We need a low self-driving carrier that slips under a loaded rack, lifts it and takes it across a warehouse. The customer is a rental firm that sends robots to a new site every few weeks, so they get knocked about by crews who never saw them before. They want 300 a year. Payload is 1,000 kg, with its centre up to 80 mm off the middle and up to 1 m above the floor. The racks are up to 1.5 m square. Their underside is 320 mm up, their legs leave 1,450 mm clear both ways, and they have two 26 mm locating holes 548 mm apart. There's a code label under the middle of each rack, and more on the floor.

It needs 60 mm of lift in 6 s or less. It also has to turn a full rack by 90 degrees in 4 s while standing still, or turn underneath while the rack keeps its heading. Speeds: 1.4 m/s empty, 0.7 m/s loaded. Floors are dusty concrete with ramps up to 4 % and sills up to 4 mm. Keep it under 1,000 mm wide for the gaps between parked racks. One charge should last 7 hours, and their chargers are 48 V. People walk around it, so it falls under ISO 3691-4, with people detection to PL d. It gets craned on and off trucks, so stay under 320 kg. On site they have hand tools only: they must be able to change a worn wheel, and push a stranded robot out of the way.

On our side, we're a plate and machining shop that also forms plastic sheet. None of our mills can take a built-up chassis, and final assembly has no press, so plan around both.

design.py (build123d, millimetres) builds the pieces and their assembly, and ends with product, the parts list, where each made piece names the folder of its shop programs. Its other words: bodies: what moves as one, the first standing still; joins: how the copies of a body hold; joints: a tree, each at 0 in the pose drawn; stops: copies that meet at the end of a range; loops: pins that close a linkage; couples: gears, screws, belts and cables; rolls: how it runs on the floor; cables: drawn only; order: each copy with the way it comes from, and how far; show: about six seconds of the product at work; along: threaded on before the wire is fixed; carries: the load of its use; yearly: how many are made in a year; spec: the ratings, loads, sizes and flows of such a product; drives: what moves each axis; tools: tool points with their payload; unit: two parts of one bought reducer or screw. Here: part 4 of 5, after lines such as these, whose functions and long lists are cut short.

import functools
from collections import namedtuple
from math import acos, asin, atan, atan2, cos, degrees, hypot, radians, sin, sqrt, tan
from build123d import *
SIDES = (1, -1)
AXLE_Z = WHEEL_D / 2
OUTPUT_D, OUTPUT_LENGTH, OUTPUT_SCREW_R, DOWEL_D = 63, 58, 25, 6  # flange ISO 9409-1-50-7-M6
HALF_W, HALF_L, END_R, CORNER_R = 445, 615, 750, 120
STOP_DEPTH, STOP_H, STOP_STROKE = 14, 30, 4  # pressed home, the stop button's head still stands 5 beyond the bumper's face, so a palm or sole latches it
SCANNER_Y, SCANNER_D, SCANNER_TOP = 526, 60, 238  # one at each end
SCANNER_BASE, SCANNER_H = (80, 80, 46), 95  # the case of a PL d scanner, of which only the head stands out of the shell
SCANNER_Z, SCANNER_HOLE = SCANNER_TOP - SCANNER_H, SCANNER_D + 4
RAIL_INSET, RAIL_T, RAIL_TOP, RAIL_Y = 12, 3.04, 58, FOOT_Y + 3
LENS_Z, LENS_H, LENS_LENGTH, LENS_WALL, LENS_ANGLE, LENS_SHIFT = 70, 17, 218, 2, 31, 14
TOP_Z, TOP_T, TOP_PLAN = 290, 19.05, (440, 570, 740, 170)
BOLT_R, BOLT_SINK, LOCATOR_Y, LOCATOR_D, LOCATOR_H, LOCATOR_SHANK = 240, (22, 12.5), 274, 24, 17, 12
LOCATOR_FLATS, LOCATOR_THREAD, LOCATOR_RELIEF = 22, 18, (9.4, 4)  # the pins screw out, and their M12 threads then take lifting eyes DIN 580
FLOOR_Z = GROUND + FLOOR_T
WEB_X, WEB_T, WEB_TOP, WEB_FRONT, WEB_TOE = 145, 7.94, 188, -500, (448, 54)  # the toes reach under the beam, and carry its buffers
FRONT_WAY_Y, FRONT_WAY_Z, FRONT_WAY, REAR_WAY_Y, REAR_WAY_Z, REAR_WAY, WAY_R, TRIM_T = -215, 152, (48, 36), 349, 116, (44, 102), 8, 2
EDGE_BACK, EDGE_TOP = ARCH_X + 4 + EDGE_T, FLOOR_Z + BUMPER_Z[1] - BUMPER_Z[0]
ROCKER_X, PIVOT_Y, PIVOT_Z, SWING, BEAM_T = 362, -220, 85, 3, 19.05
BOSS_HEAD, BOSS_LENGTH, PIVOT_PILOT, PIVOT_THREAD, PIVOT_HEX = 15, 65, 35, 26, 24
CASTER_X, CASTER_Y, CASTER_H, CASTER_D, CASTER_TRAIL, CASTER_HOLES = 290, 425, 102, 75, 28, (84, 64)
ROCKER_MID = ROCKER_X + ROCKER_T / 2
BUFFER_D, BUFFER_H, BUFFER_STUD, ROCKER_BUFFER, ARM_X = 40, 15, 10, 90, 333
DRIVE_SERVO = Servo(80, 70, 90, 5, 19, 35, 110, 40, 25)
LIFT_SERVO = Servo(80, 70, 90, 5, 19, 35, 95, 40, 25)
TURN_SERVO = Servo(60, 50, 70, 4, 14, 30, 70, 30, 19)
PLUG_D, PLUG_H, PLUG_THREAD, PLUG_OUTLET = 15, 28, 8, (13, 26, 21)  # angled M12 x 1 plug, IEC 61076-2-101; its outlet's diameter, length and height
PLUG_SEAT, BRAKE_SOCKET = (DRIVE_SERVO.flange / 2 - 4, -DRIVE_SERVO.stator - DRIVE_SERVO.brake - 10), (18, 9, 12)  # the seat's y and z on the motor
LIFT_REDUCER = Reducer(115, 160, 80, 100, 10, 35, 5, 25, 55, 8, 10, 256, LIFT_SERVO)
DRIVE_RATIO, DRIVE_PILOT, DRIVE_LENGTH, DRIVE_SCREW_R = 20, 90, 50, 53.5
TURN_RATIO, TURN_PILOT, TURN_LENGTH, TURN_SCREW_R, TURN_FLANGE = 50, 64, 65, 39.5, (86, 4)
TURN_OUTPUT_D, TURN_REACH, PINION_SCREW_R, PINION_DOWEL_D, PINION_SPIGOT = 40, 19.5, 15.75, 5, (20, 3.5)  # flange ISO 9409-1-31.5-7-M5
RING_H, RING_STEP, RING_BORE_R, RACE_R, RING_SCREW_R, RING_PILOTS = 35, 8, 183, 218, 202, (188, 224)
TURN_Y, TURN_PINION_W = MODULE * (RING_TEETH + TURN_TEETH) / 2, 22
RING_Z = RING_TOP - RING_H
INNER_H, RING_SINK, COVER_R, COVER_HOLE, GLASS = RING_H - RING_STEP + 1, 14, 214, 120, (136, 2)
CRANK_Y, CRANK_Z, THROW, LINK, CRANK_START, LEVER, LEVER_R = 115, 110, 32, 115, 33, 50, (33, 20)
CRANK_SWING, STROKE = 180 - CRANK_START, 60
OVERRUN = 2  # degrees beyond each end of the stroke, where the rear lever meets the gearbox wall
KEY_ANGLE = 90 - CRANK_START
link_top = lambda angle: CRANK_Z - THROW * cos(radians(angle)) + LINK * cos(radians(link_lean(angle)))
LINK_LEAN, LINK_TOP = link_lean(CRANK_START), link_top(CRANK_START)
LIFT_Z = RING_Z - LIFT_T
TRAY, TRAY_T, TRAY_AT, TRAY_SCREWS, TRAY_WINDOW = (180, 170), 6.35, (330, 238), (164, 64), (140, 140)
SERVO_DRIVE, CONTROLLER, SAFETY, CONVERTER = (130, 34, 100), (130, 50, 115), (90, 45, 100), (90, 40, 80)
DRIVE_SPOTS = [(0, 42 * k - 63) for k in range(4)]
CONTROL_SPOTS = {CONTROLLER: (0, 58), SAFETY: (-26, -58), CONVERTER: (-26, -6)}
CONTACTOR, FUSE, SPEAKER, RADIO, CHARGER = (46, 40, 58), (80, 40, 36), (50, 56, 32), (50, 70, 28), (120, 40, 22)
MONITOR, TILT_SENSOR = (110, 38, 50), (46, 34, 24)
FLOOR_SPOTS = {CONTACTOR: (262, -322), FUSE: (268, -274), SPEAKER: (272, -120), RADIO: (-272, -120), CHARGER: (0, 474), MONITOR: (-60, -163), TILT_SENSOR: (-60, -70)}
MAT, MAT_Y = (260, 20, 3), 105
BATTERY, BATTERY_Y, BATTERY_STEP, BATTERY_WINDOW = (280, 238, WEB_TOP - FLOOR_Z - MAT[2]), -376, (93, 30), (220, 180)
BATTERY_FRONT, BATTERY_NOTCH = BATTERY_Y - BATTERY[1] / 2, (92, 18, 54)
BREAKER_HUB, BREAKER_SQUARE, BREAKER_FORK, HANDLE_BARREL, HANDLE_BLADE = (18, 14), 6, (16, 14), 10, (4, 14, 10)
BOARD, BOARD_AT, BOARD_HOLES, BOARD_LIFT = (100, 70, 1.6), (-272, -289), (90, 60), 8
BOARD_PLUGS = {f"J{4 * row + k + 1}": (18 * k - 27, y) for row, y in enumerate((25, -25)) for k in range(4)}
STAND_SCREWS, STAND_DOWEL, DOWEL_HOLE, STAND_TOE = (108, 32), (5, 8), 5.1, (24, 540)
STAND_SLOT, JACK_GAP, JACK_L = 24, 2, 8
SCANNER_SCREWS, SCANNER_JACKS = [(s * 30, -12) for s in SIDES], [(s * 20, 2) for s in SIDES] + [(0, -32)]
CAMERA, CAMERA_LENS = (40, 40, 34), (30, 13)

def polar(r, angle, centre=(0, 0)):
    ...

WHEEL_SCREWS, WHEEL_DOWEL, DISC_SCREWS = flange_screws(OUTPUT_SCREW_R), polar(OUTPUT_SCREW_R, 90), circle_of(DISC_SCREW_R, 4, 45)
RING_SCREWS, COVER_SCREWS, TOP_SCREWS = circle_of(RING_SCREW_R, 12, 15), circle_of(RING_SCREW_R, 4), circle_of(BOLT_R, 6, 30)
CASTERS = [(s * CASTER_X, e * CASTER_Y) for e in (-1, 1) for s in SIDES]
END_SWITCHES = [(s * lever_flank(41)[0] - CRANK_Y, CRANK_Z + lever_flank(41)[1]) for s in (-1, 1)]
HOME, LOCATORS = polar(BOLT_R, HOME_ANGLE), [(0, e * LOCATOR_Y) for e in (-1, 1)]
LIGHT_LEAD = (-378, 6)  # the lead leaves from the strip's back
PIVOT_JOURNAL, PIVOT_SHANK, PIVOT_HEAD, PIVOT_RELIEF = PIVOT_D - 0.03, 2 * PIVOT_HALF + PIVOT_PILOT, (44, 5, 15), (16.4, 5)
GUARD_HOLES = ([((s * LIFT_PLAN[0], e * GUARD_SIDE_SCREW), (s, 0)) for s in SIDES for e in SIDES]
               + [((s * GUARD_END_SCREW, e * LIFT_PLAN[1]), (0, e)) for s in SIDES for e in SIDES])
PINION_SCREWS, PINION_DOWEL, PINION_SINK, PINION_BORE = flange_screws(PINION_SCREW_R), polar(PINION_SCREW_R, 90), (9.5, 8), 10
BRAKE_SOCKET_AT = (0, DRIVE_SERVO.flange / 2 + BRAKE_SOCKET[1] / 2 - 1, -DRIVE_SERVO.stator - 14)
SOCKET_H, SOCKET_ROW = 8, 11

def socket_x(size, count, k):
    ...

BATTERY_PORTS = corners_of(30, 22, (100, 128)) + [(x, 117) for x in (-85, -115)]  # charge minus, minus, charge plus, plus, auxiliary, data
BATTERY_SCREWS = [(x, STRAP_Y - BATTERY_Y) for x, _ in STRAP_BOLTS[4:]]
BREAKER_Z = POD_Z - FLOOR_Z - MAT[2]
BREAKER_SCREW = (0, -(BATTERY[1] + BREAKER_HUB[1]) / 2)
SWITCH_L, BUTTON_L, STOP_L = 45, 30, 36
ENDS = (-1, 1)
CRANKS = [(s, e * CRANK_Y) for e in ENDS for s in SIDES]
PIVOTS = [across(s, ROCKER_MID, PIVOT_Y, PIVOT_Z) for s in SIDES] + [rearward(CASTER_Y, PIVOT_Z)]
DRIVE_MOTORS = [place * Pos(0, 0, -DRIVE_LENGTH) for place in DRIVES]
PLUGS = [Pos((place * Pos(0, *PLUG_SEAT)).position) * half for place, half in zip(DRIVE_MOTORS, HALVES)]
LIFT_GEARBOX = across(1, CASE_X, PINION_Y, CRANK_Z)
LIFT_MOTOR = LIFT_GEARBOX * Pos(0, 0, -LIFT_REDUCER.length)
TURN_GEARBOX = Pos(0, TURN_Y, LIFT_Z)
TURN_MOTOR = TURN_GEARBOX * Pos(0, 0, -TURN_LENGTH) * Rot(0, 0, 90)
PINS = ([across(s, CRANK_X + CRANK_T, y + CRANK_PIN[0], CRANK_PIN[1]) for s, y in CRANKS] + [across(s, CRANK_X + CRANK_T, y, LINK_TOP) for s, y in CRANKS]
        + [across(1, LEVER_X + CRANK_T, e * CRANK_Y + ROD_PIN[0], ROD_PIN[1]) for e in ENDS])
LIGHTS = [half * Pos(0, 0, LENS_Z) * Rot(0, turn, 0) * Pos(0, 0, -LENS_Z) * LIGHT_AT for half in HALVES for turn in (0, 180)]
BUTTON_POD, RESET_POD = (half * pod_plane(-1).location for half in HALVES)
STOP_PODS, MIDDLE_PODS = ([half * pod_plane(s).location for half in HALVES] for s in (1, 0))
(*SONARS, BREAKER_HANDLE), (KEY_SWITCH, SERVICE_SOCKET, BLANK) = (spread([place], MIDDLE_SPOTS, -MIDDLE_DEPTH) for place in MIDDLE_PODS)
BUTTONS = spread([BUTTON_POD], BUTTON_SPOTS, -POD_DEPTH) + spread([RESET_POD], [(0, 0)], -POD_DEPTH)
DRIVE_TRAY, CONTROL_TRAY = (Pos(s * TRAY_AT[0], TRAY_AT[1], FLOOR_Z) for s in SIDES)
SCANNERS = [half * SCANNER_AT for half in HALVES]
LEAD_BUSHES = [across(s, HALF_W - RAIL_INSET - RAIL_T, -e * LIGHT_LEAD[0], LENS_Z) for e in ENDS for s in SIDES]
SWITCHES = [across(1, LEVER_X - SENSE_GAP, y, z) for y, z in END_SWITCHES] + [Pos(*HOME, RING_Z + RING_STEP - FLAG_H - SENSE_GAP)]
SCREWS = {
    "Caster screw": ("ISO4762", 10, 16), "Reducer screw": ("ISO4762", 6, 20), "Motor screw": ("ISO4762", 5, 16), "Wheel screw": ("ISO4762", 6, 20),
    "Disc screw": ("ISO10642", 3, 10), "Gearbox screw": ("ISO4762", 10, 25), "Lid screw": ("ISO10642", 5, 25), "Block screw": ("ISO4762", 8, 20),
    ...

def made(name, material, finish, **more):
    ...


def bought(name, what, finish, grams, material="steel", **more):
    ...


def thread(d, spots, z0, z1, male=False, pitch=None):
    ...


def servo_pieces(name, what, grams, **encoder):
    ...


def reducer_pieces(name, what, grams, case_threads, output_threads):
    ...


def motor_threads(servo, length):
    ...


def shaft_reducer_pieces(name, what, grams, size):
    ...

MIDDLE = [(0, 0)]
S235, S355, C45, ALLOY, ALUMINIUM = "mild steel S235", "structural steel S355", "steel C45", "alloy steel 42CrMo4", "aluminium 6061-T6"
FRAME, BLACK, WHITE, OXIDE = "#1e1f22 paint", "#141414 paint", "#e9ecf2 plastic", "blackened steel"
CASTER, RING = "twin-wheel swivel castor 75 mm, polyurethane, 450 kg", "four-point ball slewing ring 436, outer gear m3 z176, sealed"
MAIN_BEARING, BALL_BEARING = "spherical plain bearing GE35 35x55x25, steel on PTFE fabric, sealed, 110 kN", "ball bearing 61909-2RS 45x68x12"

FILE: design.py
PIECES = {name: piece for entry in [
    *[made(name, S355, FRAME) for name in ("Floor", "Web", "Bulkhead", "Gearbox wall", "Cross rib", "Switch plate", "Cross tube", "Stop arm", "Buffer seat",
                                           "Rocker", "Beam", "Caster shelf", "Pivot hub", "Lift plate", "Lift rib")],
    made("Pivot boss", S355, FRAME, threads=thread(20, MIDDLE, -PIVOT_PILOT, -BOSS_LENGTH)),
    made("Pivot pin", ALLOY, "steel", threads=thread(20, MIDDLE, -PIVOT_SHANK - PIVOT_RELIEF[1], -PIVOT_SHANK - PIVOT_THREAD, male=True)),
    made("Rail", S235, FRAME), made("Gear guard", "steel DC01", BLACK), made("Centre cover", "steel DC01", BLACK),
    *[made(name, ALUMINIUM, "aluminium") for name in ("Wheel hub", "Gear case", "Case lid", "Pillar", "Drive tray", "Control tray")],
    made("Tread", "TPU", "#18191b rubber"), made("Wheel disc", ALUMINIUM, BLACK), made("Plate liner", ALUMINIUM, BLACK),
    made("Top plate", ALUMINIUM, "#2b2c2d paint", threads=thread(LOCATOR_SHANK, LOCATORS, TOP_T, 0)),
    made("Locating pin", C45, OXIDE, threads=thread(LOCATOR_SHANK, MIDDLE, -LOCATOR_RELIEF[1], -LOCATOR_THREAD, male=True)),
    *[made(name, ALLOY, "steel") for name in ("Crankshaft", "Lift gear", "Lift pinion", "Turn pinion", "Guide rod")],
    *[made(name, C45, OXIDE) for name in ("Crank", "Lever", "Link", "Coupling rod", "Bearing block", "End washer")],
    made("Link pin", "case-hardening steel 16MnCr5", "steel"),
    *[made(name, S235, "zinc steel") for name in ("Lead bracket", "Camera bridge", "Scanner stand", "Harness bar")],
    *[made(name, S355, "zinc steel") for name in ("Battery strap", "Stop backing", "Edge carrier")],
    made("Shell", "ABS", WHITE), made("Middle recess", "ABS", WHITE), made("Deck", "ABS", "#5b6070 plastic"), made("Lens", "PC", "#d5d8de plastic"),
    *[made(name, "PA12", "#e9ecf2 paint") for name in ("Button recess", "Reset recess", "Stop recess")],
    made("Interface board", "FR4", "green"),
    servo_pieces("Drive", "servo motor 48 V 1 kW 3.2 Nm 3000 rpm, 80 flange, with spring brake 24 V 2.4 Nm (2.2 to 2.6, 1 kJ a stop) and two-channel safe encoder", (2100, 800, 600, 100),
                 threads=[{"male": True, "d": 12, "pitch": 1, "from": [0, *PLUG_SEAT], "to": [0, PLUG_SEAT[0] + PLUG_THREAD, PLUG_SEAT[1]]}]),
    bought("Encoder plug", "angled plug M12x1, keyed, 12 poles, for two leads", "black plastic", 25, "PA6", threads=thread(12, MIDDLE, 0, PLUG_THREAD, pitch=1)),
    servo_pieces("Lift", "servo motor 48 V 750 W 2.4 Nm 3000 rpm, 80 flange, with brake and encoder", (1800, 650, 600, 100)),
    servo_pieces("Turn", "servo motor 48 V 400 W 1.27 Nm 3000 rpm, 60 flange, with brake and encoder", (900, 300, 350, 60)),
    reducer_pieces("Drive", "planetary wheel reducer 20:1, size 90, flange output with dowel, 130 Nm, 208 Nm peak, 6 kN radial, sealed", (2700, 130, 1000),
                   motor_threads(DRIVE_SERVO, DRIVE_LENGTH), thread(6, WHEEL_SCREWS, OUTPUT_LENGTH, OUTPUT_LENGTH - 13)),
    shaft_reducer_pieces("Lift", "planetary reducer 256:1, size 115, keyed shaft, 260 Nm, 416 Nm peak, sealed", (8200, 180, 600), LIFT_REDUCER),
    reducer_pieces("Turn", "planetary reducer 50:1, size 64, flange output with dowel, 60 Nm, 96 Nm peak, 2.4 kN radial, sealed", (1100, 80, 320),
                   motor_threads(TURN_SERVO, TURN_LENGTH), thread(5, PINION_SCREWS, TURN_REACH, TURN_REACH - 8)),
    bought("Caster plate", CASTER, "zinc steel", 500), bought("Caster fork", CASTER, "zinc steel", 600), bought("Caster wheels", CASTER, "#2a2a2a plastic", 600, "polyurethane"),
    bought("Slewing ring inner", RING, OXIDE, 9200, threads=thread(4, COVER_SCREWS, INNER_H, INNER_H - 9)),
    bought("Slewing ring outer", RING, OXIDE, 13400, threads=thread(12, TOP_SCREWS, RING_H, RING_STEP) + thread(8, [HOME], RING_STEP, RING_STEP + 15)),
    bought("Bearing outer ring", MAIN_BEARING, "steel", 120), bought("Bearing inner ring", MAIN_BEARING, "steel", 110),
    bought("Bearing shim", "shim ring DIN 988 45x55x1.5", "steel", 9),
    bought("Case bearing outer", BALL_BEARING, "steel", 85), bought("Case bearing inner", BALL_BEARING, "steel", 45),
    bought("Torque bush", "torque-arm bush 40 x 20, polyurethane between steel sleeves, for M12, 5 kN", "zinc steel", 90),
    bought("Pivot bush", "flanged plain bush 30x34x16, steel-backed PTFE, dry-running", "steel", 30),
    bought("Guide block", "linear pillow block for a 25 shaft, self-aligning dry-running liner, wipers, 5 kN", "aluminium", 560, "aluminium"),
    bought("Buffer", "stop buffer 40 x 15, polyurethane, steel-faced, stud M8, 12 kN", "#c9a23a plastic", 70, "polyurethane", threads=thread(8, MIDDLE, 0, -BUFFER_STUD, True)),
    bought("Needle bush", "needle roller bearing HK2018-RS 20x26x18", "steel", 21),
    bought("Gear key", "parallel key DIN 6885 A 14x9x28", "steel", 25), bought("Lever key", "parallel key DIN 6885 A 12x8x20", "steel", 13),
    bought("Pin washer", "extra large washer ISO 7094 9x28x3", "zinc steel", 13),
    bought("Battery", "LiFePO4 battery pack 48 V 40 Ah with BMS, protection, thermistors, 63 A main breaker for an extension shaft, handle, on-off input, and fused charge and auxiliary ports", "#30343a paint", 22000,
           threads=thread(4, BATTERY_SCREWS, BATTERY[2], BATTERY[2] - 9) + thread(4, [BREAKER_SCREW], BREAKER_Z + BREAKER_HUB[0] / 2, BREAKER_Z + BREAKER_SQUARE / 2)),
    bought("Breaker shaft", "extension shaft 6 x 6 for a rotary handle, with door coupling, cut to length", "zinc steel", 38),
    bought("Battery mat", "EPDM foam tape 20 x 4, self-adhesive", "black rubber", 4, "foam EPDM"),
    *[bought(name, "edge trim for 8 mm plate, EPDM, self-adhesive, cut to length", "black rubber", grams, "rubber EPDM") for name, grams in (("Front trim", 6), ("Rear trim", 11))],
    bought("Lead bush", "cable bush for a 6 mm hole", "black rubber", 0.2, "rubber EPDM"),
    bought("Cover washer", "large washer ISO 7093 5.3x15x1.2", OXIDE, 1.5),
    bought("Servo drive", "servo drive 48 V 30 A, 80 A peak, 24 V logic supply, CANopen, quick stop, STO, brake output", "#23262b paint", 480, "aluminium"),
    bought("Controller", "navigation controller 24 V 18 W with IMU, CAN and Ethernet", "#23262b paint", 900, "aluminium"),
    bought("Safety controller", "two-channel safety controller 24 V 4 W, PL d, with instant and delayed relay outputs", "#3a3c40 plastic", 300, "PC"),
    bought("Drive monitor", "safe motion monitor 24 V 3 W, PL d, SS1 and SLS, two encoder inputs, two brake outputs 2 A", "#3a3c40 plastic", 240, "PC"),
    bought("Tilt sensor", "two-channel inclination sensor 24 V 1 W, PL d, gyro-compensated", "black plastic", 90, "PBT-GF30"),
    bought("Converter", "DC/DC converter 48 V to 24 V 10 A, fused", "aluminium", 450, "aluminium"),
    bought("Contactor", "DC contactor 80 V 150 A with precharge resistor, coil 24 V", "black plastic", 400, "PBT-GF30"),
    bought("Fuse", "covered fuse block 58 V 100 A with minus bar, slow fuses 30, 20, 10 and 30 A", "black plastic", 180, "PBT-GF30"),
    bought("Speaker", "voice sounder 24 V 5 W", "black plastic", 120, "ABS"), bought("Radio", "WLAN client 24 V 5 W with two antennas", "#23262b paint", 220, "aluminium"),
    bought("Charge block", "charging contact block 60 V 60 A, two copper poles", "black plastic", 220, "PA6"),
    bought("Camera", "code-reading camera 24 V 4 W with ring light", "#23262b paint", 130, "aluminium"),
    bought("Camera glass", "toughened glass disc 136 x 2", "clear", 72, "glass"),
    bought("Pane", "frosted toughened glass 127 x 83 x 4", "#cfd2d8 plastic", 105, "glass"),
    bought("Scanner", "safety laser scanner 80 x 80 x 95, 24 V 6 W, 270 degrees, PL d, protective field 5 m, two OSSD outputs, Ethernet", "black plastic", 800, "PC", threads=thread(4, SCANNER_SCREWS, 0, 11)),
    bought("Proximity switch", "inductive proximity switch M12x1 24 V, flush, range 2 mm, two OSSD outputs", "nickel", 25, "brass", threads=thread(12, MIDDLE, 0, 10 - SWITCH_L, True, 1)),
    *[bought(name, "safety switch edge 32 x 18, EPDM, self-adhesive, for an 8k2 chain, socket at each end", "#111213 rubber", grams, "rubber EPDM")
      for name, grams in (("Bumper", 750), ("Arch edge", 150))],
    bought("LED strip", "RGB LED strip 24 V 3 W, self-adhesive", "white plastic", 6, "silicone"),
    bought("Power button", "push button 19 mm 24 V, two contacts, lit blue", "#3f7fd9 plastic", 25, "stainless steel 304", threads=thread(19, MIDDLE, 0, -14, True, 1)),
    bought("Button", "push button 19 mm 24 V", "stainless steel", 25, "stainless steel 304", threads=thread(19, MIDDLE, 0, -14, True, 1)),
    bought("Stop button", "emergency stop button 22 mm 24 V, two NC contacts", "#c8281c plastic", 45, "PA6", threads=thread(22, MIDDLE, 0, -14, True, 1)),
    *[bought(name, what, finish, grams, "PA6", threads=thread(22, MIDDLE, 0, -14, True, 1)) for name, what, finish, grams in (
        ("Sonar", "ultrasonic sensor 22 mm 24 V 0.5 W, range 1 m", WHITE, 25), ("Key switch", "key switch 22 mm 24 V, stay-put, two contacts", "nickel", 45),
        ("Service socket", "panel socket 22 mm 60 V 20 A, fused, with cap", WHITE, 35))],
    *[bought(name, what, finish, grams, "PA6", threads=thread(22, MIDDLE, 0, -HANDLE_BARREL, True, 1)) for name, what, finish, grams in (
        ("Breaker handle", "rotary handle 22 mm, padlockable, for a door coupling", "#c4c7cc plastic", 20), ("Blanking plug", "blanking plug 22 mm", WHITE, 5))],
    bought("Button nut", "panel nut M19x1", "nickel", 4, "brass", threads=thread(19, MIDDLE, 0, -3, pitch=1)),
    bought("Switch nut", "lock nut M12x1", "nickel", 3, "brass", threads=thread(12, MIDDLE, 0, -3, pitch=1)),
    *[bought(name, "panel nut M22x1", "nickel", 6, "brass", threads=thread(22, MIDDLE, 0, -3, pitch=1)) for name in ("Stop nut", "Panel nut")],
    bought("Board spacer", "hexagon spacer M3x8, male and female", "brass", 2, "brass", threads=thread(3, MIDDLE, 0, -5, True) + thread(3, MIDDLE, BOARD_LIFT, BOARD_LIFT - 6)),
    {name: {"bought": what} for name, what in (("Camera nut", "ISO10511 M4"), ("Rod washer", "ISO7089 M12"), ("Torque screw", "ISO4017 M12x35"),
                                               ("Flag screw", "ISO4017 M8x12"), ("Stand dowel", "ISO2338 {}x{}".format(*STAND_DOWEL)),
                                               ("Jack screw", f"ISO4026 M4x{JACK_L}"), ("Shaft screw", f"ISO4026 M4x{JACK_L}"))},
    {name: {"bought": f"{standard} M{d}x{length}", "finish": OXIDE} for name, (standard, d, length) in SCREWS.items()},
] for name, piece in entry.items()}


def named(name, *numbers):
    return [f"{name}-{k}" for k in numbers]


def run(name, count, lot=1):
    """The lot-th set of count copies."""
    return named(name, *range((lot - 1) * count + 1, lot * count + 1))


def each(number, *names):
    return [f"{name}-{number}" for name in names]


def put(what, way=None, travel=300):
    """One step; way is a direction, or a list of straight moves from the piece's place outward."""
    step = {"put": [what] if isinstance(what, str) else what}
    return step if way is None else step | ({"path": way} if isinstance(way, list) else {"from": list(way), "travel": travel})


def group(name, steps, way, travel=300):
    return [{"group": name, "steps": steps}, put("@" + name, way, travel)]


def out_and_up(x):
    return [[x, 0, 0], [0, 0, 300]]


def facing(place, axis=(0, 0, 1)):
    return tuple(round(v, 5) for v in (place * Pos(*axis)).position - place.position)


def hinge(name, on, moves, at, axis, **more):
    return {"name": name, "type": "hinge", "on": on, "moves": moves, "at": list(at), "axis": list(axis), **more}


UP, DOWN, REAR, FRONT, ALONG_X, BACK_X = (0, 0, 1), (0, 0, -1), (0, 1, 0), (0, -1, 0), (1, 0, 0), (-1, 0, 0)
HANDS = [(1, "left", 1), (2, "right", -1)]
CASTER_CARRIERS = ["left rocker", "right rocker", "beam", "beam"]
CRANK_BODIES = ["front crank", "front crank", "rear crank", "rear crank"]
KEY_WAY = (0, *polar(1, KEY_ANGLE))
motor = lambda name, k=1: each(k, *[f"{name} {part}" for part in ("stator", "rotor", "brake", "encoder")])
reducer = lambda name, k=1: each(k, f"{name} reducer", f"{name} reducer input", f"{name} reducer output")
pinned = lambda *numbers: [copy for k in numbers for copy in each(k, "Link pin", "Pin washer", "Pin screw")]
case_bearing = lambda k: each(k, "Case bearing outer", "Case bearing inner")
crank_on = lambda k: (each(k, "Crankshaft", "Lever", "Lever key") + pinned(2 * k - 1, 2 * k, 8 + k)
                      + [copy for name in ("Crank", "End washer", "End screw", "Bearing inner ring") for copy in run(name, 2, k)])
caster_on = lambda k: each(k, "Caster shelf", "Caster plate") + run("Caster screw", 4, k)

BODIES = {
    "frame": ["Floor-1"],
    **{f"{hand} rocker": each(k, "Rocker", "Pivot hub", "Drive reducer", "Drive stator", "Drive brake", "Drive encoder", "Encoder plug") + run("Pivot bush", 2, k)
       + caster_on(k) + run("Reducer screw", 8, k) + run("Motor screw", 4, k) for k, hand, _ in HANDS},
    **{f"{hand} wheel": each(k, "Drive reducer output", "Wheel hub", "Tread", "Wheel disc") + run("Wheel screw", 7, k) + run("Disc screw", 4, k) for k, hand, _ in HANDS},
    **{f"{hand} rotor": each(k, "Drive rotor", "Drive reducer input") for k, hand, _ in HANDS},
    "beam": ["Beam-1", "Pivot hub-3"] + run("Pivot bush", 2, 3) + caster_on(3) + caster_on(4),
    **{f"fork {k}": [f"Caster fork-{k}"] for k in range(1, 5)},
    **{f"caster {k}": [f"Caster wheels-{k}"] for k in range(1, 5)},
    "lift rotor": each(1, "Lift rotor", "Lift reducer input"),
    "lift pinion": each(1, "Lift reducer output", "Lift pinion") + run("Case bearing inner", 2, 2),
    "front crank": crank_on(1),
    "rear crank": crank_on(2) + each(1, "Lift gear", "Gear key") + run("Case bearing inner", 2),
    "coupling rod": ["Coupling rod-1"] + named("Needle bush", 9, 10),
    **{f"link {k}": [f"Link-{k}"] + named("Needle bush", k, k + 4) for k in range(1, 5)},
    "lift frame": each(1, "Lift plate", "Slewing ring inner", "Lead bracket", "Turn reducer", "Turn stator", "Turn brake", "Turn encoder", "Centre cover", "Camera glass")
    + each(3, "Proximity switch", "Switch nut") + pinned(5, 6, 7, 8) + run("Ring screw", 12)
    + [copy for count, names in ((2, ("Lift rib", "Gear guard", "Bracket screw")), (4, ("Guide rod", "Rod washer", "Rod screw", "Turn motor screw", "Cover screw")),
                                 (8, ("Rib screw", "Guard screw", "Turn reducer screw"))) for name in names for copy in run(name, count)],
    "turn rotor": each(1, "Turn rotor", "Turn reducer input"),
    "turn pinion": each(1, "Turn reducer output", "Turn pinion") + run("Pinion screw", 7),
    "turntable": each(1, "Slewing ring outer", "Flag screw", "Top plate", "Plate liner", "Pane") + run("Locating pin", 2) + run("Plate screw", 6),
}

POD_NAMES = {"Button recess-1": 1, "Stop recess-1": 1, "Middle recess-1": 1, "Reset recess-1": 2, "Stop recess-2": 2, "Middle recess-2": 2}
PIN_CARRIERS = run("Crank", 4) + 2 * run("Lift rib", 2) + run("Lever", 2)
JOINS = [  # welds are MIG fillets
    *[["Floor-1", copy, "weld"] for copy in run("Web", 2) + run("Rail", 2) + run("Stop arm", 2) + run("Buffer seat", 6) + each(1, "Bulkhead", "Gearbox wall", "Cross rib", "Switch plate")],
    *[[web, copy, "weld"] for web in run("Web", 2) for copy in ("Bulkhead-1", "Cross tube-1", "Cross rib-1")],
    *[["Gearbox wall-1", copy, "weld"] for copy in ("Bulkhead-1", "Cross rib-1")],
    *[[f"Stop arm-{k}", copy, "weld"] for k in (1, 2) for copy in ["Cross tube-1", f"Pivot boss-{k}"] + run("Buffer seat", 2, k)],
    *[[f"Web-{k}", f"Buffer seat-{k + 4}", "weld"] for k in (1, 2)],
    *[[f"Pivot boss-{k}", on, "weld"] for k, on in enumerate(("Cross tube-1", "Cross tube-1", "Bulkhead-1"), 1)],
    *[[f"Pivot hub-{k}", on, "weld"] for k, on in enumerate(("Rocker-1", "Rocker-2", "Beam-1"), 1)],
    *[[f"Caster shelf-{k}", on, "weld"] for k, on in enumerate(("Rocker-1", "Rocker-2", "Beam-1", "Beam-1"), 1)],
    *[[bush, f"Pivot hub-{k}", "press"] for k in (1, 2, 3) for bush in run("Pivot bush", 2, k)],
    *[[pad, "Floor-1", "glue"] for pad in run("Battery mat", 2)],
    *[[f"{end} trim-{k}", f"Web-{k}", "glue"] for end in ("Front", "Rear") for k in (1, 2)],
    *[[bush, f"Rail-{k}", "press"] for k in (1, 2) for bush in run("Lead bush", 2, k)],
    *[[*each(k, "Tread", "Wheel hub"), "overmould"] for k in (1, 2)],
    *[[f"Crankshaft-{k}", copy, "press"] for k in (1, 2) for copy in each(k, "Lever", "Lever key")],
    *[["Crankshaft-2", copy, "press"] for copy in each(1, "Lift gear", "Gear key") + run("Case bearing inner", 2)],
    *[["Lift pinion-1", copy, "press"] for copy in run("Case bearing inner", 2, 2)], ["Torque bush-1", "Case lid-1", "press"],
    *[[*each(k, "Bearing outer ring", "Bearing block"), "glue"] for k in (1, 3)],
    *[[f"Link pin-{k}", on, "press"] for k, on in enumerate(PIN_CARRIERS, 1)],
    *[[f"Needle bush-{k}", on, "press"] for k, on in enumerate(2 * run("Link", 4) + 2 * ["Coupling rod-1"], 1)],
    *[[dowel, f"Scanner stand-{k}", "press"] for k in (1, 2) for dowel in run("Stand dowel", 2, k)],
    *[[copy, f"Rail-{k}", "glue"] for k in (1, 2) for copy in [f"Bumper-{k}"] + run("LED strip", 2, k) + run("Lens", 2, k)],
    *[[copy, f"Shell-{k}", "glue"] for copy, k in POD_NAMES.items()],
    *[[*each(k, "Arch edge", "Edge carrier"), "glue"] for k in (1, 2)],
    ["Camera glass-1", "Centre cover-1", "glue"], ["Plate liner-1", "Top plate-1", "glue"], ["Pane-1", "Top plate-1", "glue"],
]

JOINTS = [
    # Nothing holds a rocker or the beam but the floor under its two wheels
    *[hinge(f"{hand} rocker", "frame", f"{hand} rocker", (s * ROCKER_MID, PIVOT_Y, PIVOT_Z), ALONG_X, range=[-SWING, SWING], holds_by="load") for _, hand, s in HANDS],
    hinge("beam", "frame", "beam", (0, CASTER_Y, PIVOT_Z), REAR, range=[-SWING, SWING], holds_by="load"),
    *[hinge(f"{hand} {part}", f"{hand} rocker", f"{hand} {part}", (s * x, 0, AXLE_Z), ALONG_X) for _, hand, s in HANDS
      for part, x in (("wheel", ROCKER_X), ("rotor", ROCKER_X - DRIVE_LENGTH))],
    *[hinge(f"swivel {k}", on, f"fork {k}", (x, y, CASTER_H - 12), UP) for k, (on, (x, y)) in enumerate(zip(CASTER_CARRIERS, CASTERS), 1)],
    *[hinge(f"caster {k}", f"fork {k}", f"caster {k}", (x, y + CASTER_TRAIL, CASTER_D / 2), ALONG_X) for k, (x, y) in enumerate(CASTERS, 1)],
    hinge("lift crank", "frame", "rear crank", (0, CRANK_Y, CRANK_Z), BACK_X, range=[-OVERRUN, CRANK_SWING + OVERRUN]),
    hinge("front crank", "frame", "front crank", (0, -CRANK_Y, CRANK_Z), BACK_X),
    hinge("coupling rod", "rear crank", "coupling rod", PINS[9].position, ALONG_X),
    *[hinge(f"link {k}", on, f"link {k}", PINS[k - 1].position, ALONG_X) for k, on in enumerate(CRANK_BODIES, 1)],
    {"name": "lift", "type": "slide", "on": "frame", "moves": "lift frame", "at": [0, 0, LIFT_Z], "axis": list(UP),
     "range": [round(link_top(CRANK_START - OVERRUN) - LINK_TOP - 0.005, 2), round(link_top(180) - LINK_TOP + 0.005, 2)]},  # from the lower stop to the cranks' dead centre
    hinge("lift pinion", "frame", "lift pinion", LIFT_GEARBOX.position, BACK_X),
    hinge("lift rotor", "frame", "lift rotor", LIFT_MOTOR.position, BACK_X),
    hinge("turntable", "lift frame", "turntable", (0, 0, RING_Z + RING_H / 2), UP),
    hinge("turn pinion", "lift frame", "turn pinion", TURN_GEARBOX.position, UP),
    hinge("turn rotor", "lift frame", "turn rotor", TURN_MOTOR.position, UP),
]


def pivot_steps(k, out):
    back = tuple(-v for v in out)
    return [put(f"Pivot bush-{2 * k - 1}", out, 40), put(f"Pivot bush-{2 * k}", back, 40)]


def caster_steps(k):
    return [put(each(k, "Caster plate", "Caster fork", "Caster wheels"), DOWN, 120), put(run("Caster screw", 4, k), DOWN, 120)]


def rocker_steps(k, hand, s):
    out, inward = (s, 0, 0), (-s, 0, 0)
    return [*group(f"{hand} rocker unit", [
        put(f"Rocker-{k}"), put(f"Pivot hub-{k}", out, 60), put(f"Caster shelf-{k}", inward, 60), *pivot_steps(k, out), *caster_steps(k),
        put(reducer("Drive", k), inward, 80), put(run("Reducer screw", 8, k), inward, 80),
        put(motor("Drive", k), inward, 80), put(run("Motor screw", 4, k), inward, 200)], out_and_up(18 * s)),
        put(f"Pivot pin-{k}", out, 150), put(f"Encoder plug-{k}", [[0, 0, PLUG_THREAD + 2], *out_and_up(15 * s)]),
        # The tread is moulded round its hub, not pushed on
        *group(f"{hand} wheel unit", [put(f"Wheel hub-{k}"), put(f"Tread-{k}", out, 70)], out, 100),
        put(run("Wheel screw", 7, k), out, 80), put(f"Wheel disc-{k}", out, 30), put(run("Disc screw", 4, k), out, 30)]


def lever_steps(k):
    return [put(f"Lever key-{k}", KEY_WAY, 30), *group(f"lever unit {k}", [put(f"Lever-{k}"), put(f"Link pin-{k + 8}", BACK_X, 60)], ALONG_X, 150)]


GEARBOX_STEPS = [
    put("Gear case-1"), put(reducer("Lift"), BACK_X, 80), put(run("Gearbox screw", 4), ALONG_X, 80),
    *group("gear set", [put("Crankshaft-2"), put("Gear key-1", KEY_WAY, 30), put("Lift gear-1", ALONG_X, 160), put(case_bearing(1), BACK_X, 250), put(case_bearing(2), ALONG_X, 160),
                        *group("pinion unit", [put("Lift pinion-1"), put(case_bearing(3), BACK_X, 30), put(case_bearing(4), ALONG_X, 30)], REAR, 40)], ALONG_X, 300),
    *group("lid unit", [put("Case lid-1"), put("Torque bush-1", ALONG_X, 30)], ALONG_X, 150), put(run("Lid screw", 8), ALONG_X, 150), *lever_steps(2)]


def crank_steps(k, s):
    out, shim = (s, 0, 0), [put(f"Bearing shim-{(k + 1) // 2}", ALONG_X, 30)] * (s > 0)
    return [*group(f"bearing {k}", [put(f"Bearing block-{k}"), *shim, put(each(k, "Bearing outer ring", "Bearing inner ring"), out, 30)], out_and_up(60 * s)),
            put(run("Block screw", 4, k), out_and_up(40 * s)),
            *group(f"crank unit {k}", [put(f"Crank-{k}"), put(f"Link pin-{k}", (-s, 0, 0), 60)], out_and_up(30 * s)),
            put(f"End washer-{k}", out_and_up(40 * s)), put(f"End screw-{k}", out_and_up(60 * s)),
            put(f"Guide block-{k}", UP), put(run("Guide screw", 4, k), out_and_up(75 * s)), put(f"Guide rod-{k}", UP)]


def link_steps(k, s):
    return [*group(f"link unit {k}", [put(f"Link-{k}"), put(named("Needle bush", k, k + 4), (s, 0, 0), 30)], out_and_up(28 * s)),
            put(named("Pin washer", k, k + 4), out_and_up(20 * s)), put(named("Pin screw", k, k + 4), out_and_up(100 * s))]


def shell_steps(k):
    pods = {1: [("Button recess-1", BUTTON_POD, ["Power button-1"] + run("Button", 2), run("Button nut", 3))],
            2: [("Reset recess-1", RESET_POD, ["Button-3"], ["Button nut-4"])]}[k] + [(f"Stop recess-{k}", STOP_PODS[k - 1], [f"Stop button-{k}"], [f"Stop nut-{k}"])]
    pods.append((f"Middle recess-{k}", MIDDLE_PODS[k - 1], {1: run("Sonar", 2) + ["Breaker handle-1"], 2: each(1, "Key switch", "Service socket", "Blanking plug")}[k], run("Panel nut", 3, k)))
    steps = [put(f"Shell-{k}")]
    for recess, place, buttons, nuts in pods:
        inward = facing(place, DOWN)
        steps += [put(recess, inward, 60), put(buttons, facing(place), 60), put(nuts, inward, 60)]
    return [*group(f"shell unit {k}", steps, UP), put(run("Cover washer", 2, k), UP), put(run("Shell screw", 2, k), UP),
            put(f"Deck-{k}", UP), put(run("Cover washer", 4, k + 1), UP), put(run("Deck screw", 4, k), UP)]


# Frame, rockers and beam are welded and coated before anything is fitted, and the harness goes in before the covers
# Every press fit of the lift is made on the bench; in the chassis its parts only slide together, and come apart again with a hexagon key.
# The battery's breaker is turned, and padlocked, at its handle in the front's middle recess, wherever plate and rack stand. With the lift raised or the plate off,
# the front deck and shell come off; the battery is then unplugged, and slides out to the front once the scanner's stand and the breaker's shaft are off.
# The robot is hoisted by two eyes DIN 580 M12 (340 kg each, 240 at 45 degrees) in place of the locating pins, with 19 of thread; the plate's screws stay in.
ORDER = [
    put("Floor-1"), put(run("Web", 2), UP), put("Bulkhead-1", UP), put("Cross rib-1", UP), put("Gearbox wall-1", UP), put("Switch plate-1", UP), put("Cross tube-1", ALONG_X, 800),
    *[put(f"Stop arm-{k}", (s, 0, 0), 200) for k, _, s in HANDS], *[put(f"Pivot boss-{k}", facing(place), 200) for k, place in enumerate(PIVOTS, 1)], put(run("Buffer seat", 6), UP),
    put("Rail-1", FRONT, 500), put("Rail-2", REAR, 500), put(run("Buffer", 6) + run("Battery mat", 2), UP),
    *[put(each(k, "Front trim", "Rear trim"), (s, 0, 0), 30) for k, _, s in HANDS], *[put(f"Lead bush-{k}", facing(place, DOWN), 30) for k, place in enumerate(LEAD_BUSHES, 1)],
    put(each(1, "Drive tray", "Control tray", "Charge block"), UP), put(run("Tray screw", 8), UP),
    *group("camera unit", [put("Camera bridge-1"), put("Camera-1", UP, 60), put(run("Camera screw", 2), UP, 60), put(run("Camera nut", 2), DOWN, 130),
                           put("Camera-2", DOWN, 130), put(run("Camera screw", 2, 2), DOWN, 130), put(run("Camera nut", 2, 2), UP, 60)], UP),
    put(named("Floor screw", *range(15, 19)), UP),
    *[put(f"{name}-{k}", out_and_up(-50)) for k in (1, 2) for name in ("Proximity switch", "Switch nut")],
    {"group": "front shaft", "steps": [put("Crankshaft-1"), *lever_steps(1)]}, {"group": "gearbox", "steps": GEARBOX_STEPS},
    *group("crank pair", [put("Coupling rod-1"), put(named("Needle bush", 9, 10), ALONG_X, 30),
                          put("@front shaft", [[-25, 0, 0], [0, 0, -150]]), put("@gearbox", [[-25, 0, 0], [0, 0, -200]]),
                          put(named("Pin washer", 9, 10), ALONG_X, 80), put(named("Pin screw", 9, 10), ALONG_X, 100)], UP),
    put(motor("Lift"), out_and_up(-80)), put(run("Motor screw", 4, 3), BACK_X, 350),
    *[step for k, (s, _) in enumerate(CRANKS, 1) for step in crank_steps(k, s)], put("Torque screw-1", out_and_up(-45)),
    *[step for hand in HANDS for step in rocker_steps(*hand)],
    *group("beam unit", [put("Beam-1"), put("Pivot hub-3", REAR, 60), put(named("Caster shelf", 3, 4), DOWN, 100), *pivot_steps(3, REAR), *caster_steps(3), *caster_steps(4)], UP),
    put("Pivot pin-3", REAR, 260),
    put(each(1, "Contactor", "Fuse", "Speaker", "Radio", "Drive monitor", "Tilt sensor"), UP), put(run("Floor screw", 14), UP),
    put(run("Servo drive", 4) + each(1, "Controller", "Safety controller", "Converter"), UP), put(run("Unit screw", 14), UP),
    put(run("Board spacer", 4), UP), put("Interface board-1", UP), put(run("Board screw", 4), UP),
    *group("lift unit", [put("Lift plate-1"),
                         *[step for k, _, s in HANDS for step in group(f"rib unit {k}", [put(f"Lift rib-{k}"), put(named("Link pin", k + 4, k + 6), (-s, 0, 0), 60)], DOWN, 60)],
                         put(run("Rib screw", 8), UP, 40), put("Proximity switch-3", DOWN, 60), put("Switch nut-3", DOWN, 60),
                         put("Lead bracket-1", DOWN, 60), put(run("Bracket screw", 2), DOWN, 170),
                         put(reducer("Turn"), DOWN, 50), put(run("Turn reducer screw", 8), DOWN, 90), put(motor("Turn"), DOWN, 50), put(run("Turn motor screw", 4), DOWN, 140)], UP),
    *[step for k, (s, _) in enumerate(CRANKS, 1) for step in link_steps(k, s)], put(run("Rod washer", 4), UP), put(run("Rod screw", 4), UP),
    put(run("Pillar", 12), UP), put(run("Pillar screw", 12), DOWN, 30),
    put(run("Harness bar", 2), UP), *[put(run("Bar screw", 2, k), (-s, 0, 0), 30) for k, _, s in HANDS],
    *group("ring unit", [put(each(1, "Slewing ring inner", "Slewing ring outer")), put("Flag screw-1", DOWN, 30)], UP), put(run("Ring screw", 12), UP),
    put("Centre cover-1", UP), put(run("Cover screw", 4), UP), put("Camera glass-1", UP),
    put("Turn pinion-1", UP), put(run("Pinion screw", 7), UP),
    put("Gear guard-1", out_and_up(10)), put("Gear guard-2", out_and_up(-10)),
    *[put(f"Guard screw-{k}", (*out, 0), 100) for k, (_, out) in enumerate(GUARD_HOLES, 1)],
    put("Battery-1", [[0, -90, 0], [0, 0, 300]]), put("Battery strap-1", UP), put(run("Strap screw", 6), UP), put("Breaker shaft-1", FRONT, 60), put("Shaft screw-1", UP),
    *[step for k, place in enumerate(SCANNERS, 1) for step in group(f"scanner unit {k}", [
        put(f"Scanner stand-{k}"), put(run("Stand dowel", 2, k), DOWN, 30), put(run("Jack screw", 3, k), [facing(place, (0, 0, -25)), facing(place, (0, -100, 0))]),
        put(f"Scanner-{k}", facing(place), 30), put(run("Scanner screw", 2, k), facing(place, DOWN), 140)], UP)],
    put(named("Floor screw", *range(19, 27)), UP), put(run("Stop backing", 2), UP), put(run("Backing screw", 4), UP),
    put("Bumper-1", FRONT, 500), put("Bumper-2", REAR, 500),
    *[step for k, hand, s in HANDS for step in group(f"{hand} edge unit", [put(f"Edge carrier-{k}"), put(f"Arch edge-{k}", (s, 0, 0), 60)], (s, 0, 0))],
    put(run("Edge screw", 8), DOWN, 30),
    *[put(f"{name}-{k}", facing(place, ALONG_X), 100) for k, place in enumerate(LIGHTS, 1) for name in ("LED strip", "Lens")],
    *shell_steps(1), *shell_steps(2),
    *group("plate unit", [put("Top plate-1"), put("Plate liner-1", DOWN, 30), put(run("Locating pin", 2) + ["Pane-1"], UP, 30)], UP, 60), put(run("Plate screw", 6), UP, 60),
]


# ---------------------------------------------------------------- harness

def bent(d, corners):
    """The points and directions of a run from corner to corner, bent at 3.2 diameters."""
    corners, points = [Vector(*c) for c in corners], []
    ways = [(b - a).normalized() for a, b in zip(corners, corners[1:])]
    for at, a, b in zip(corners, ways[:1] + ways, ways + ways[-1:]):
        reach = 3.2 * d * tan(radians(a.get_angle(b)) / 2)
        for point, way in ((at - a * reach, a), (at + b * reach, b)):
            if not points or (point - points[-1][0]).length > 0.5:
                points.append((point, way))
    return [[list(point), list(way)] for point, way in points]


def cable(d, colour, corners, body=None, moving=()):
    """A cable on the frame. One that starts on another body gives its points there as moving; the span between the two parts is free."""
    return {"d": d, "finish": f"{colour} rubber", "through": [[body, *point] for point in moving] + [["frame", *point] for point in bent(d, corners)]}


def wheel_lead(d, colour, hand, tied, onward):
    """A lead of a rocker. Its free span is a level quarter circle, so the motor's 11 of travel only bend it."""
    return cable(d, colour, onward, f"{hand} rocker", bent(d, tied))


def lift_lead(d, colour, tied, y, onward):
    """A lead of the lift frame. It comes down the lead bracket, hangs in a half circle of five diameters' radius or more, and goes up the web, where it is tied.
    The loop is stretched most with the lift lowered, as drawn; on the way up its lowest point follows by half of the stroke."""
    last, foot = Vector(*tied[-1]), Vector(d / 2 + 3 - WEB_X, y, tied[-1][2])
    lowest = [list((last + foot) / 2 - (0, 0, (foot - last).length / 2)), list((foot - last).normalized())]
    up_the_web = [(foot.X, y, foot.Z + STROKE), (foot.X, y, onward[0][2]), (foot.X, *onward[0][1:])]
    return cable(d, colour, up_the_web + onward, "lift frame", bent(d, tied) + [lowest])


def rise(point, z, dx=0):
    """Out of a socket that looks up, to the height z."""
    return [(point[0] + dx, point[1], point[2]), (point[0] + dx, point[1], z)]


def drop(point, z, dx=0):
    return rise(point, z, dx)[::-1]


def socket(place, size, count, k, row=0):
    return tuple((place * Pos(socket_x(size, count, k), row * SOCKET_ROW, size[2] + SOCKET_H)).position)


def behind(place, depth, z, straight=17):
    """Out of the back of a panel switch, and up to the height z."""
    back, bend = (tuple((place * Pos(0, 0, -far)).position) for far in (depth, depth + straight))
    return [back, bend, (*bend[:2], z)]


def port(k, far, dx=0):
    """Out of a socket on the battery's front, so far forward."""
    x, z = BATTERY_PORTS[k]
    return [(x + dx, BATTERY_FRONT - SOCKET_H - y, FLOOR_Z + MAT[2] + z) for y in (0, far)]


def scanner_lead(k, dy, x):
    """Out of the -x side of a scanner's base."""
    return [(far, ENDS[k] * (SCANNER_Y + dy), SCANNER_Z + 35) for far in (-SCANNER_BASE[0] / 2, x)]

on_drive = lambda n, k: socket(DRIVE_TRAY * Pos(*DRIVE_SPOTS[n], TRAY_T), SERVO_DRIVE, 4, k)  # motor, encoder, supply, signals
on_control = lambda size, count, k, row=0: socket(CONTROL_TRAY * Pos(*CONTROL_SPOTS[size], TRAY_T), size, count, k, row)
controller, safety, converter = (functools.partial(on_control, *unit) for unit in ((CONTROLLER, 7), (SAFETY, 7), (CONVERTER, 3)))
on_unit = lambda size, count, k: socket(Pos(*FLOOR_SPOTS[size], FLOOR_Z), size, count, k)
plug = lambda name: (BOARD_AT[0] + BOARD_PLUGS[name][0], BOARD_AT[1] + BOARD_PLUGS[name][1], FLOOR_Z + BOARD_LIFT + BOARD[2])
power_socket = lambda place, size: tuple((place * Pos(0, size.flange / 2 + 12, 14 - size.stator)).position)
encoder_socket = lambda place, size: tuple((place * Pos(0, size.flange / 2, -size.stator - size.brake - 4)).position)
wheel_plug = lambda k: [tuple((DRIVE_MOTORS[k] * Pos(y * SIDES[k], DRIVE_SERVO.flange / 2 + 6, 14 - DRIVE_SERVO.stator)).position) for y in (11, 18)]  # it looks to the rear
wheel_encoder = lambda k, y: [tuple((PLUGS[k] * Pos(PLUG_OUTLET[1] + far, y * SIDES[k], PLUG_OUTLET[2])).position) for far in (0, 24)]
wheel_brake = lambda k: [tuple((DRIVE_MOTORS[k] * Pos(*BRAKE_SOCKET_AT) * Pos(-y * SIDES[k], 0, far)).position) for y, far in ((BRAKE_SOCKET[0] / 2, 0), (34, 0), (34, 26))]  # it looks to the front
to_monitor = lambda x, dy, k: [(x, -100, FRONT_WAY_Z + 1)] + front_way(x, on_unit(MONITOR, 7, k)[0], dy, 1) + drop(on_unit(MONITOR, 7, k), FRONT_WAY_Z + 1)
elbow = lambda n, way, far: [tuple(Vector(on_drive(n, 0)) + Vector(way) * v - (0, 0, 2)) for v in (far, 14.7 if way[0] else 7)]  # into a drive's motor socket, from the side
front_way = lambda x0, x1, dy, dz: [(x, FRONT_WAY_Y + dy, FRONT_WAY_Z + dz) for x in (x0, x1)]
rear_way = lambda x0, x1, dy, z: [(x, REAR_WAY_Y + dy, z) for x in (x0, x1)]
side_way = lambda x, z, y0, y1: [(x, y0, z), (x, y1, z)]
lamp = lambda s, e, z: [(s * (HALF_W - RAIL_INSET), -e * LIGHT_LEAD[0], LENS_Z), (s * 410, -e * LIGHT_LEAD[0], LENS_Z), (s * 410, -e * LIGHT_LEAD[0], z)]
edge_lead = lambda e, z: [(-436, e * RAIL_Y, 42), (-436, e * 136, 42), (-408, e * 136, 42), (-408, e * 136, z)]
switch_lead = lambda k, x, z: [tuple((SWITCHES[k] * Pos(0, 0, -SWITCH_L)).position), (x, *END_SWITCHES[k]), (x, END_SWITCHES[k][0], z)]
TURN_POWER, TURN_SIGNAL = power_socket(TURN_MOTOR, TURN_SERVO), encoder_socket(TURN_MOTOR, TURN_SERVO)

# 48 V, 63 A: the battery's breaker, the contactor and the fuse block, on single cores of 16 mm2; 45 A on a ramp, 100 A for seconds.
# From there each drive has its own cable and fuse: 4 mm2 and 30 A for a wheel, 2.5 mm2 and 20 A for the lift, 1.5 mm2 and 10 A for the turntable.
# 48 V, 40 A charge: the contact block under the tail, on 10 mm2, to the battery's charge switch, which stays open until the robot has docked.
# The charge ends at 95 %, so that the pack always takes the motors' braking current.
# The service socket takes a hand charger for a flat battery, or the portable 48 V battery that comes with each robot: with the breaker off, it runs the converter, and so all of the 24 V.
# 24 V, 10 A: the converter, fed from the battery's fused auxiliary socket, supplies controller, safety controller, interface board and the drives' logic.
# The power button wakes the battery's BMS; the breaker cuts off all of its sockets.
# Drive 1 runs the left wheel, 2 the lift, 3 the turntable, 4 the right wheel: one cable for the phases, one for the absolute encoder.
# The brakes of lift and turntable go with their phases, and close under STO. Each wheel's brake, and its encoder's second channel, go straight to the drive monitor.
# Phases are 2.5 mm2 to the wheels (20 A on a ramp, 70 A for seconds), 1.5 to the lift (15 A) and 0.75 to the turntable (10 A).
# The lift's end switches see the front lever; the lower goes to the monitor, the upper to drive 2. The home switch sees the flag screw under the ring, and goes to drive 3.
# Both scanners' OSSD pairs, the stop buttons, bumpers, reset, key and monitor go to the safety controller, which powers them; the monitor powers its own sensors.
# Front bumper, left arch edge, rear bumper and right arch edge form one chain, closed by an 8k2 plug in the last one's free end; with an edge off, the robot stays stopped.
# Every trip is a safe stop 1 (IEC 61800-5-2): the motors ramp down, watched by the monitor; at standstill the brakes close, and STO and the contactor drop.
# What leaves a scanner's sight within 0.3 m of the bumper keeps the robot stopped until the reset button is pressed.
# The key stays where it is turned. It sets STO, and below 0.3 m/s has the monitor open the wheels' brakes, and no others, for pushing by hand; it needs only the 24 V.
# Cameras, sonars, radio and the scanners' Ethernet go to the controller. Lights, front buttons, sounder and the battery's data go to the interface board.
# One CAN bus joins board, controller and drives; the logic's 24 V goes with it from drive 4 to the others, and STO to drives 3 and 2.
# Leads end in keyed plugs, and are tied to the harness bars, the pillars and the webs' tie holes; ties, and plugs other than the wheel encoders', are not drawn
CABLES = [
    # supply
    cable(8.5, "red", port(3, 40) + [(246.7, -543, 150)] + drop(on_unit(CONTACTOR, 3, 0), 150)),
    cable(8.5, "red", rise(on_unit(CONTACTOR, 3, 2), 126) + drop(on_unit(FUSE, 6, 1), 126)),
    cable(8.5, "black", port(1, 29) + [(234.7, -532, 150)] + drop(on_unit(FUSE, 6, 0), 150)),
    *[cable(d, "grey", rise(on_unit(FUSE, 6, 5 - n), 168) + [(on_drive(n, 2)[0] + dx, y, 168), (on_drive(n, 2)[0] + dx, -100, 187)] + drop(on_drive(n, 2), 187, dx))
      for n, (d, dx, y) in enumerate(((8, 11, -225), (7, 3, -200), (6, -4, -180), (8, -11.5, -160)))],
    cable(6.5, "red", rise(on_unit(CHARGER, 3, 0), 190) + [(70, 474, 190), (200, 494, 190)] + side_way(303.5, 190, 420, -445) + [(205, -534, 172)] + port(2, 31)[::-1]),
    cable(6.5, "black", rise(on_unit(CHARGER, 3, 1), 182) + [(70, 474, 182), (198, 486, 182)] + side_way(296, 190, 416, -441) + [(202, -526, 172)] + port(0, 23)[::-1]),
    cable(6, "black", behind(SERVICE_SOCKET, BUTTON_L, 135, 20) + [(60, 505, 135)] + drop(on_unit(CHARGER, 3, 2), 135)),
    cable(5, "black", behind(SERVICE_SOCKET * Pos(6, 0), BUTTON_L, 127) + [(-90, 556, 127), (-205, 550, 148), (-270, 490, 148), (-310, 445, 168), (-310, 400, 168)] + side_way(-310, 190, 360, 260) + drop(converter(2), 190, 8)),
    cable(5, "black", port(4, 28) + [(-200, -531, 150), (-305, -430, 160)] + side_way(-305, 156, -330, -200) + side_way(-305, 164, -150, 200) + drop(converter(2), 164)),
    cable(5, "black", rise(converter(0), 177) + drop(controller(0, -1), 177)),
    cable(5, "black", rise(converter(1), 162) + drop(safety(3, 1), 162)),
    cable(5, "black", rise(converter(0), 170, 9) + [(converter(0)[0] + 9, 330, 170)] + rear_way(converter(0)[0] + 9, on_drive(3, 2)[0] + 7, 13, 123)
          + [(on_drive(3, 2)[0] + 7, 335, 168)] + drop(on_drive(3, 2), 168, 7)),
    # motors
    wheel_lead(10, "orange", "left", wheel_plug(0), [(258, 76, 146), (296, 83, 146)] + elbow(0, FRONT, 37)),
    wheel_lead(5, "green", "left", wheel_encoder(0, 3), [(250, 120, 163), (250, 175, 163)] + drop(on_drive(0, 1), 163)),
    wheel_lead(10, "orange", "right", wheel_plug(1), [(-258, 76, 146), (-296, 83, 146)] + side_way(-246, 159, 215, 260) + rear_way(-246, 240, 3, 135) + [(281, 346, 142), elbow(3, REAR, 45)[1]]),
    wheel_lead(5, "green", "right", wheel_encoder(1, 3), side_way(-257, 176, 120, 255) + rear_way(-257, 303, 3, 124) + [(303, 352, 163)] + drop(on_drive(3, 1), 163, -8)),
    cable(8, "orange", rise(power_socket(LIFT_MOTOR, LIFT_SERVO), 188) + [(-222, 255, 188)] + rear_way(-224, 229, 3, 157) + [(229, 265, 157)] + elbow(1, BACK_X, 52)),
    cable(5, "green", rise(encoder_socket(LIFT_MOTOR, LIFT_SERVO), 169) + [(-234, 240, 169)] + rear_way(-234, 250, 3, 147) + [(250, 290, 147), (250, 238, 162), (295, 238, 162)]
          + drop(on_drive(1, 1), 162)),
    lift_lead(7, "orange", [TURN_POWER, (-66, TURN_Y, TURN_POWER[2]), (-66, TURN_Y, 74)], TURN_Y, rear_way(0, 219, -7, 158) + elbow(2, BACK_X, 62)),
    lift_lead(5, "green", [TURN_SIGNAL, (-47, TURN_Y, TURN_SIGNAL[2]), (-47, 305.7, 85), (-47, 305.7, 122), (-80, 305.7, 122), (-80, 305.7, 68)], 308,
              rear_way(0, 241, -8, 146) + [(241, 305, 150), (258, 280, 164), (295, 280, 164)] + drop(on_drive(2, 1), 164)),
    # switches and sensors
    lift_lead(4, "grey", rise(tuple((SWITCHES[2] * Pos(0, 0, -SWITCH_L)).position), 176) + [(-80, 298.5, 176), (-80, 298.5, 78)], 280,
              rear_way(0, 200, -14, 163) + [(296, 322, 170), (296, 274, 170), (362, 274, 170)] + drop(on_drive(2, 3), 170, 9)),
    cable(4, "grey", switch_lead(1, 24, 163) + front_way(24, 305, 12, 11) + side_way(305, 176, -160, 196) + [(366, 196, 176)] + drop(on_drive(1, 3), 176, 10)),
    cable(5, "blue", scanner_lead(0, 12, -150) + side_way(-305, 182, -440, 236) + drop(controller(2, -1), 182)),
    cable(5, "blue", scanner_lead(1, 12, -150) + [(controller(2, 1)[0], 400, 178)] + drop(controller(2, 1), 178)),
    cable(5, "blue", [(-CAMERA[0] / 2, 0, 172)] + side_way(-127, 172, 0, 305) + rear_way(-127, -292.9, -16, 100) + [(-292.9, 341, 178)] + drop(controller(5, 1), 178)),
    cable(5, "blue", [(0, -CAMERA[1] / 2, 125), (0, -50, 125), (-120, -50, 179), (-120, 305, 179)] + rear_way(-120, -311.4, -16, 90) + [(-311.4, 341, 178)] + drop(controller(4, 1), 178)),
    cable(5, "blue", rise(on_unit(RADIO, 1, 0), 150, -12) + side_way(-284, 182, -80, 250) + drop(controller(5, -1), 182)),
    cable(4, "blue", behind(SONARS[0], BUTTON_L, 121) + behind(SONARS[1], BUTTON_L, 121)[::-1]),
    cable(4, "blue", behind(SONARS[1] * Pos(-5, 0), BUTTON_L, 142) + [(-200, -545, 142), (-299, -440, 172)] + side_way(-299, 182, -330, 244) + drop(controller(3, -1), 182)),
    # safety circuit
    *[wheel_lead(4, "yellow", hand, wheel_encoder(k - 1, -3), to_monitor(238 * s, 7, n)) for (k, hand, s), n in zip(HANDS, (5, 0))],
    *[wheel_lead(4, "black", hand, wheel_brake(k - 1), to_monitor(245 * s, 1, n)) for (k, hand, s), n in zip(HANDS, (4, 1))],
    cable(4, "yellow", switch_lead(0, 28, 140) + drop(on_unit(MONITOR, 7, 6), 140)),
    cable(4, "yellow", rise(on_unit(TILT_SENSOR, 1, 0), 145) + drop(on_unit(MONITOR, 7, 3), 145)),
    cable(5, "yellow", rise(on_unit(MONITOR, 7, 2), 145) + front_way(on_unit(MONITOR, 7, 2)[0], -317, -6, -7) + [(-317, -195, 191)] + side_way(-345, 191, -140, 115) + drop(safety(2, -1), 191)),
    cable(5, "yellow", scanner_lead(0, 20, -150) + side_way(-334, 184, -430, 130) + drop(safety(5, -1), 184)),
    cable(5, "yellow", scanner_lead(1, 20, -150) + side_way(safety(4, 1)[0], 190, 415, 260) + drop(safety(4, 1), 190)),
    cable(4, "yellow", behind(STOP_PODS[0], STOP_DEPTH + STOP_L, 134) + [(222, -440, 134)] + front_way(222, -350, -12, 10) + side_way(-350, 184, -160, 130) + drop(safety(3, -1), 184)),
    cable(4, "yellow", behind(STOP_PODS[1], STOP_DEPTH + STOP_L, 156) + [(-335, 490, 160), (-335, 410, 166)] + side_way(-335, 190, 360, 260) + drop(safety(5, 1), 190)),
    cable(4, "yellow", behind(BUTTONS[3], BUTTON_L, 170) + [(180, 490, 170), (90, 494, 122), (-90, 494, 122), (-190, 490, 170), (-303, 410, 170)] + side_way(-303, 190, 370, 225) + drop(safety(6, 1), 190)),
    cable(4, "yellow", behind(KEY_SWITCH, BUTTON_L, 136) + [(-170, 520, 136), (-190, 470, 164)] + side_way(-296, 190, 400, 195) + drop(safety(6, -1), 190)),
    cable(4, "yellow", rise(on_unit(CONTACTOR, 3, 1), 140) + [(228, -300, 140)] + front_way(228, -343, -6, 10) + side_way(-343, 184, -160, 120) + drop(safety(4, -1), 184)),
    cable(3, "yellow", edge_lead(-1, 190) + side_way(-356, 190, -136, 110) + drop(safety(1, -1), 190)),
    *[cable(3, "yellow", [(s * 442, e * RAIL_Y, 32), (s * 442, e * 140, 32), (s * EDGE_BACK, e * 140, 32)]) for s, e in ((1, -1), (1, 1), (-1, 1))],
    cable(5, "yellow", rise(safety(0, 1), 162) + [(-408, 225, 162)] + rear_way(-408, 408, 14, 141) + [(408, 205, 162)] + drop(on_drive(0, 3), 162, 8)),
    cable(5, "yellow", rise(safety(1, 1), 162) + [(-402, 235, 162)] + rear_way(-402, 388, 14, 148) + [(388, 335, 162)] + drop(on_drive(3, 3), 162, 9)),
    cable(5, "violet", rise(controller(1, -1), 177) + drop(safety(2, 1), 177)),
    # CAN bus, buttons and lights
    cable(5, "violet", rise(controller(6, 1), 176) + [(-274.3, 330, 176)] + rear_way(-274.3, 379, 14, 156) + [(379, 335, 162)] + drop(on_drive(3, 3), 162)),
    *[cable(5, "violet", rise(on_drive(n, 3), 161, -11 + 6 * (n % 2)) + drop(on_drive(n + 1, 3), 161, -11 + 6 * (n % 2))) for n in range(3)],
    cable(5, "black", rise(plug("J1"), 174) + side_way(-293, 174, -200, 100) + [(-293, 252, 182)] + drop(controller(4, -1), 182)),
    cable(4, "grey", port(5, 20) + [(-195, -523, 150), (-263, -440, 150)] + drop(plug("J3"), 150)),
    *[cable(3, "grey", behind(place, BUTTON_L, 138) + [(-248 + 3.5 * k, -420, 138)] + drop(plug("J4"), 138, 3.5 * k - 3)) for k, place in enumerate(BUTTONS[:3])],
    cable(3, "grey", behind(BUTTONS[0] * Pos(-4, 0), BUTTON_L, 158) + [(-150, -518, 158)] + port(5, 15, -5)[::-1]),
    cable(3.5, "white", lamp(-1, -1, 152) + [(-299, LIGHT_LEAD[0], 152)] + drop(plug("J5"), 152)),
    cable(3.5, "white", lamp(1, -1, 160) + [(300, LIGHT_LEAD[0], 160), (217, -340, 160)] + front_way(217, -234, -17, 3) + [(-234, -290, 125)] + drop(plug("J8"), 120)),
    cable(3.5, "white", lamp(-1, 1, 170) + [(-416, 150, 170)] + side_way(-329, 176, 110, -230) + drop(plug("J6"), 176)),
    cable(3.5, "white", lamp(1, 1, 132) + rear_way(360, -421, 14, 132) + [(-421, 146, 165)] + side_way(-329, 170, 104, -222) + [(-285, -290, 168)] + drop(plug("J7"), 168, -5)),
    cable(3.5, "grey", [(FLOOR_SPOTS[SPEAKER][0], FLOOR_SPOTS[SPEAKER][1] - SPEAKER[1] / 2, 45), (272, -168, 45), (272, -168, 139)] + front_way(245, -281, 12, -13) + drop(plug("J2"), 139)),
]

# The monitor limits the speed by the lift's lower switch and the tilt sensor, and picks the field; a stop includes 0.2 s of response:
#   lift down, on the level   1.57 m/s   ramp 1.0 m/s2   stop 1.55 m                                          field 2.2 m beyond the bumper
#   lift up, on the level     0.8 m/s    ramp 0.6 m/s2   stop 0.69 m; 2.07 by the weakest brakes down 5 %     field 2.2 m
#   on slopes of 2 to 5 %     0.5 m/s    ramp 0.6 m/s2   stop 0.31 m; 0.92 by the weakest brakes down 5 %     field 1.2 m, and never under 0.4
# Starts on a slope are held to 0.25 m/s2, for grip on dust. The fields are as wide as the robot over its arch edges.
PAYLOAD, LIFT_TORQUE = 1000, 500
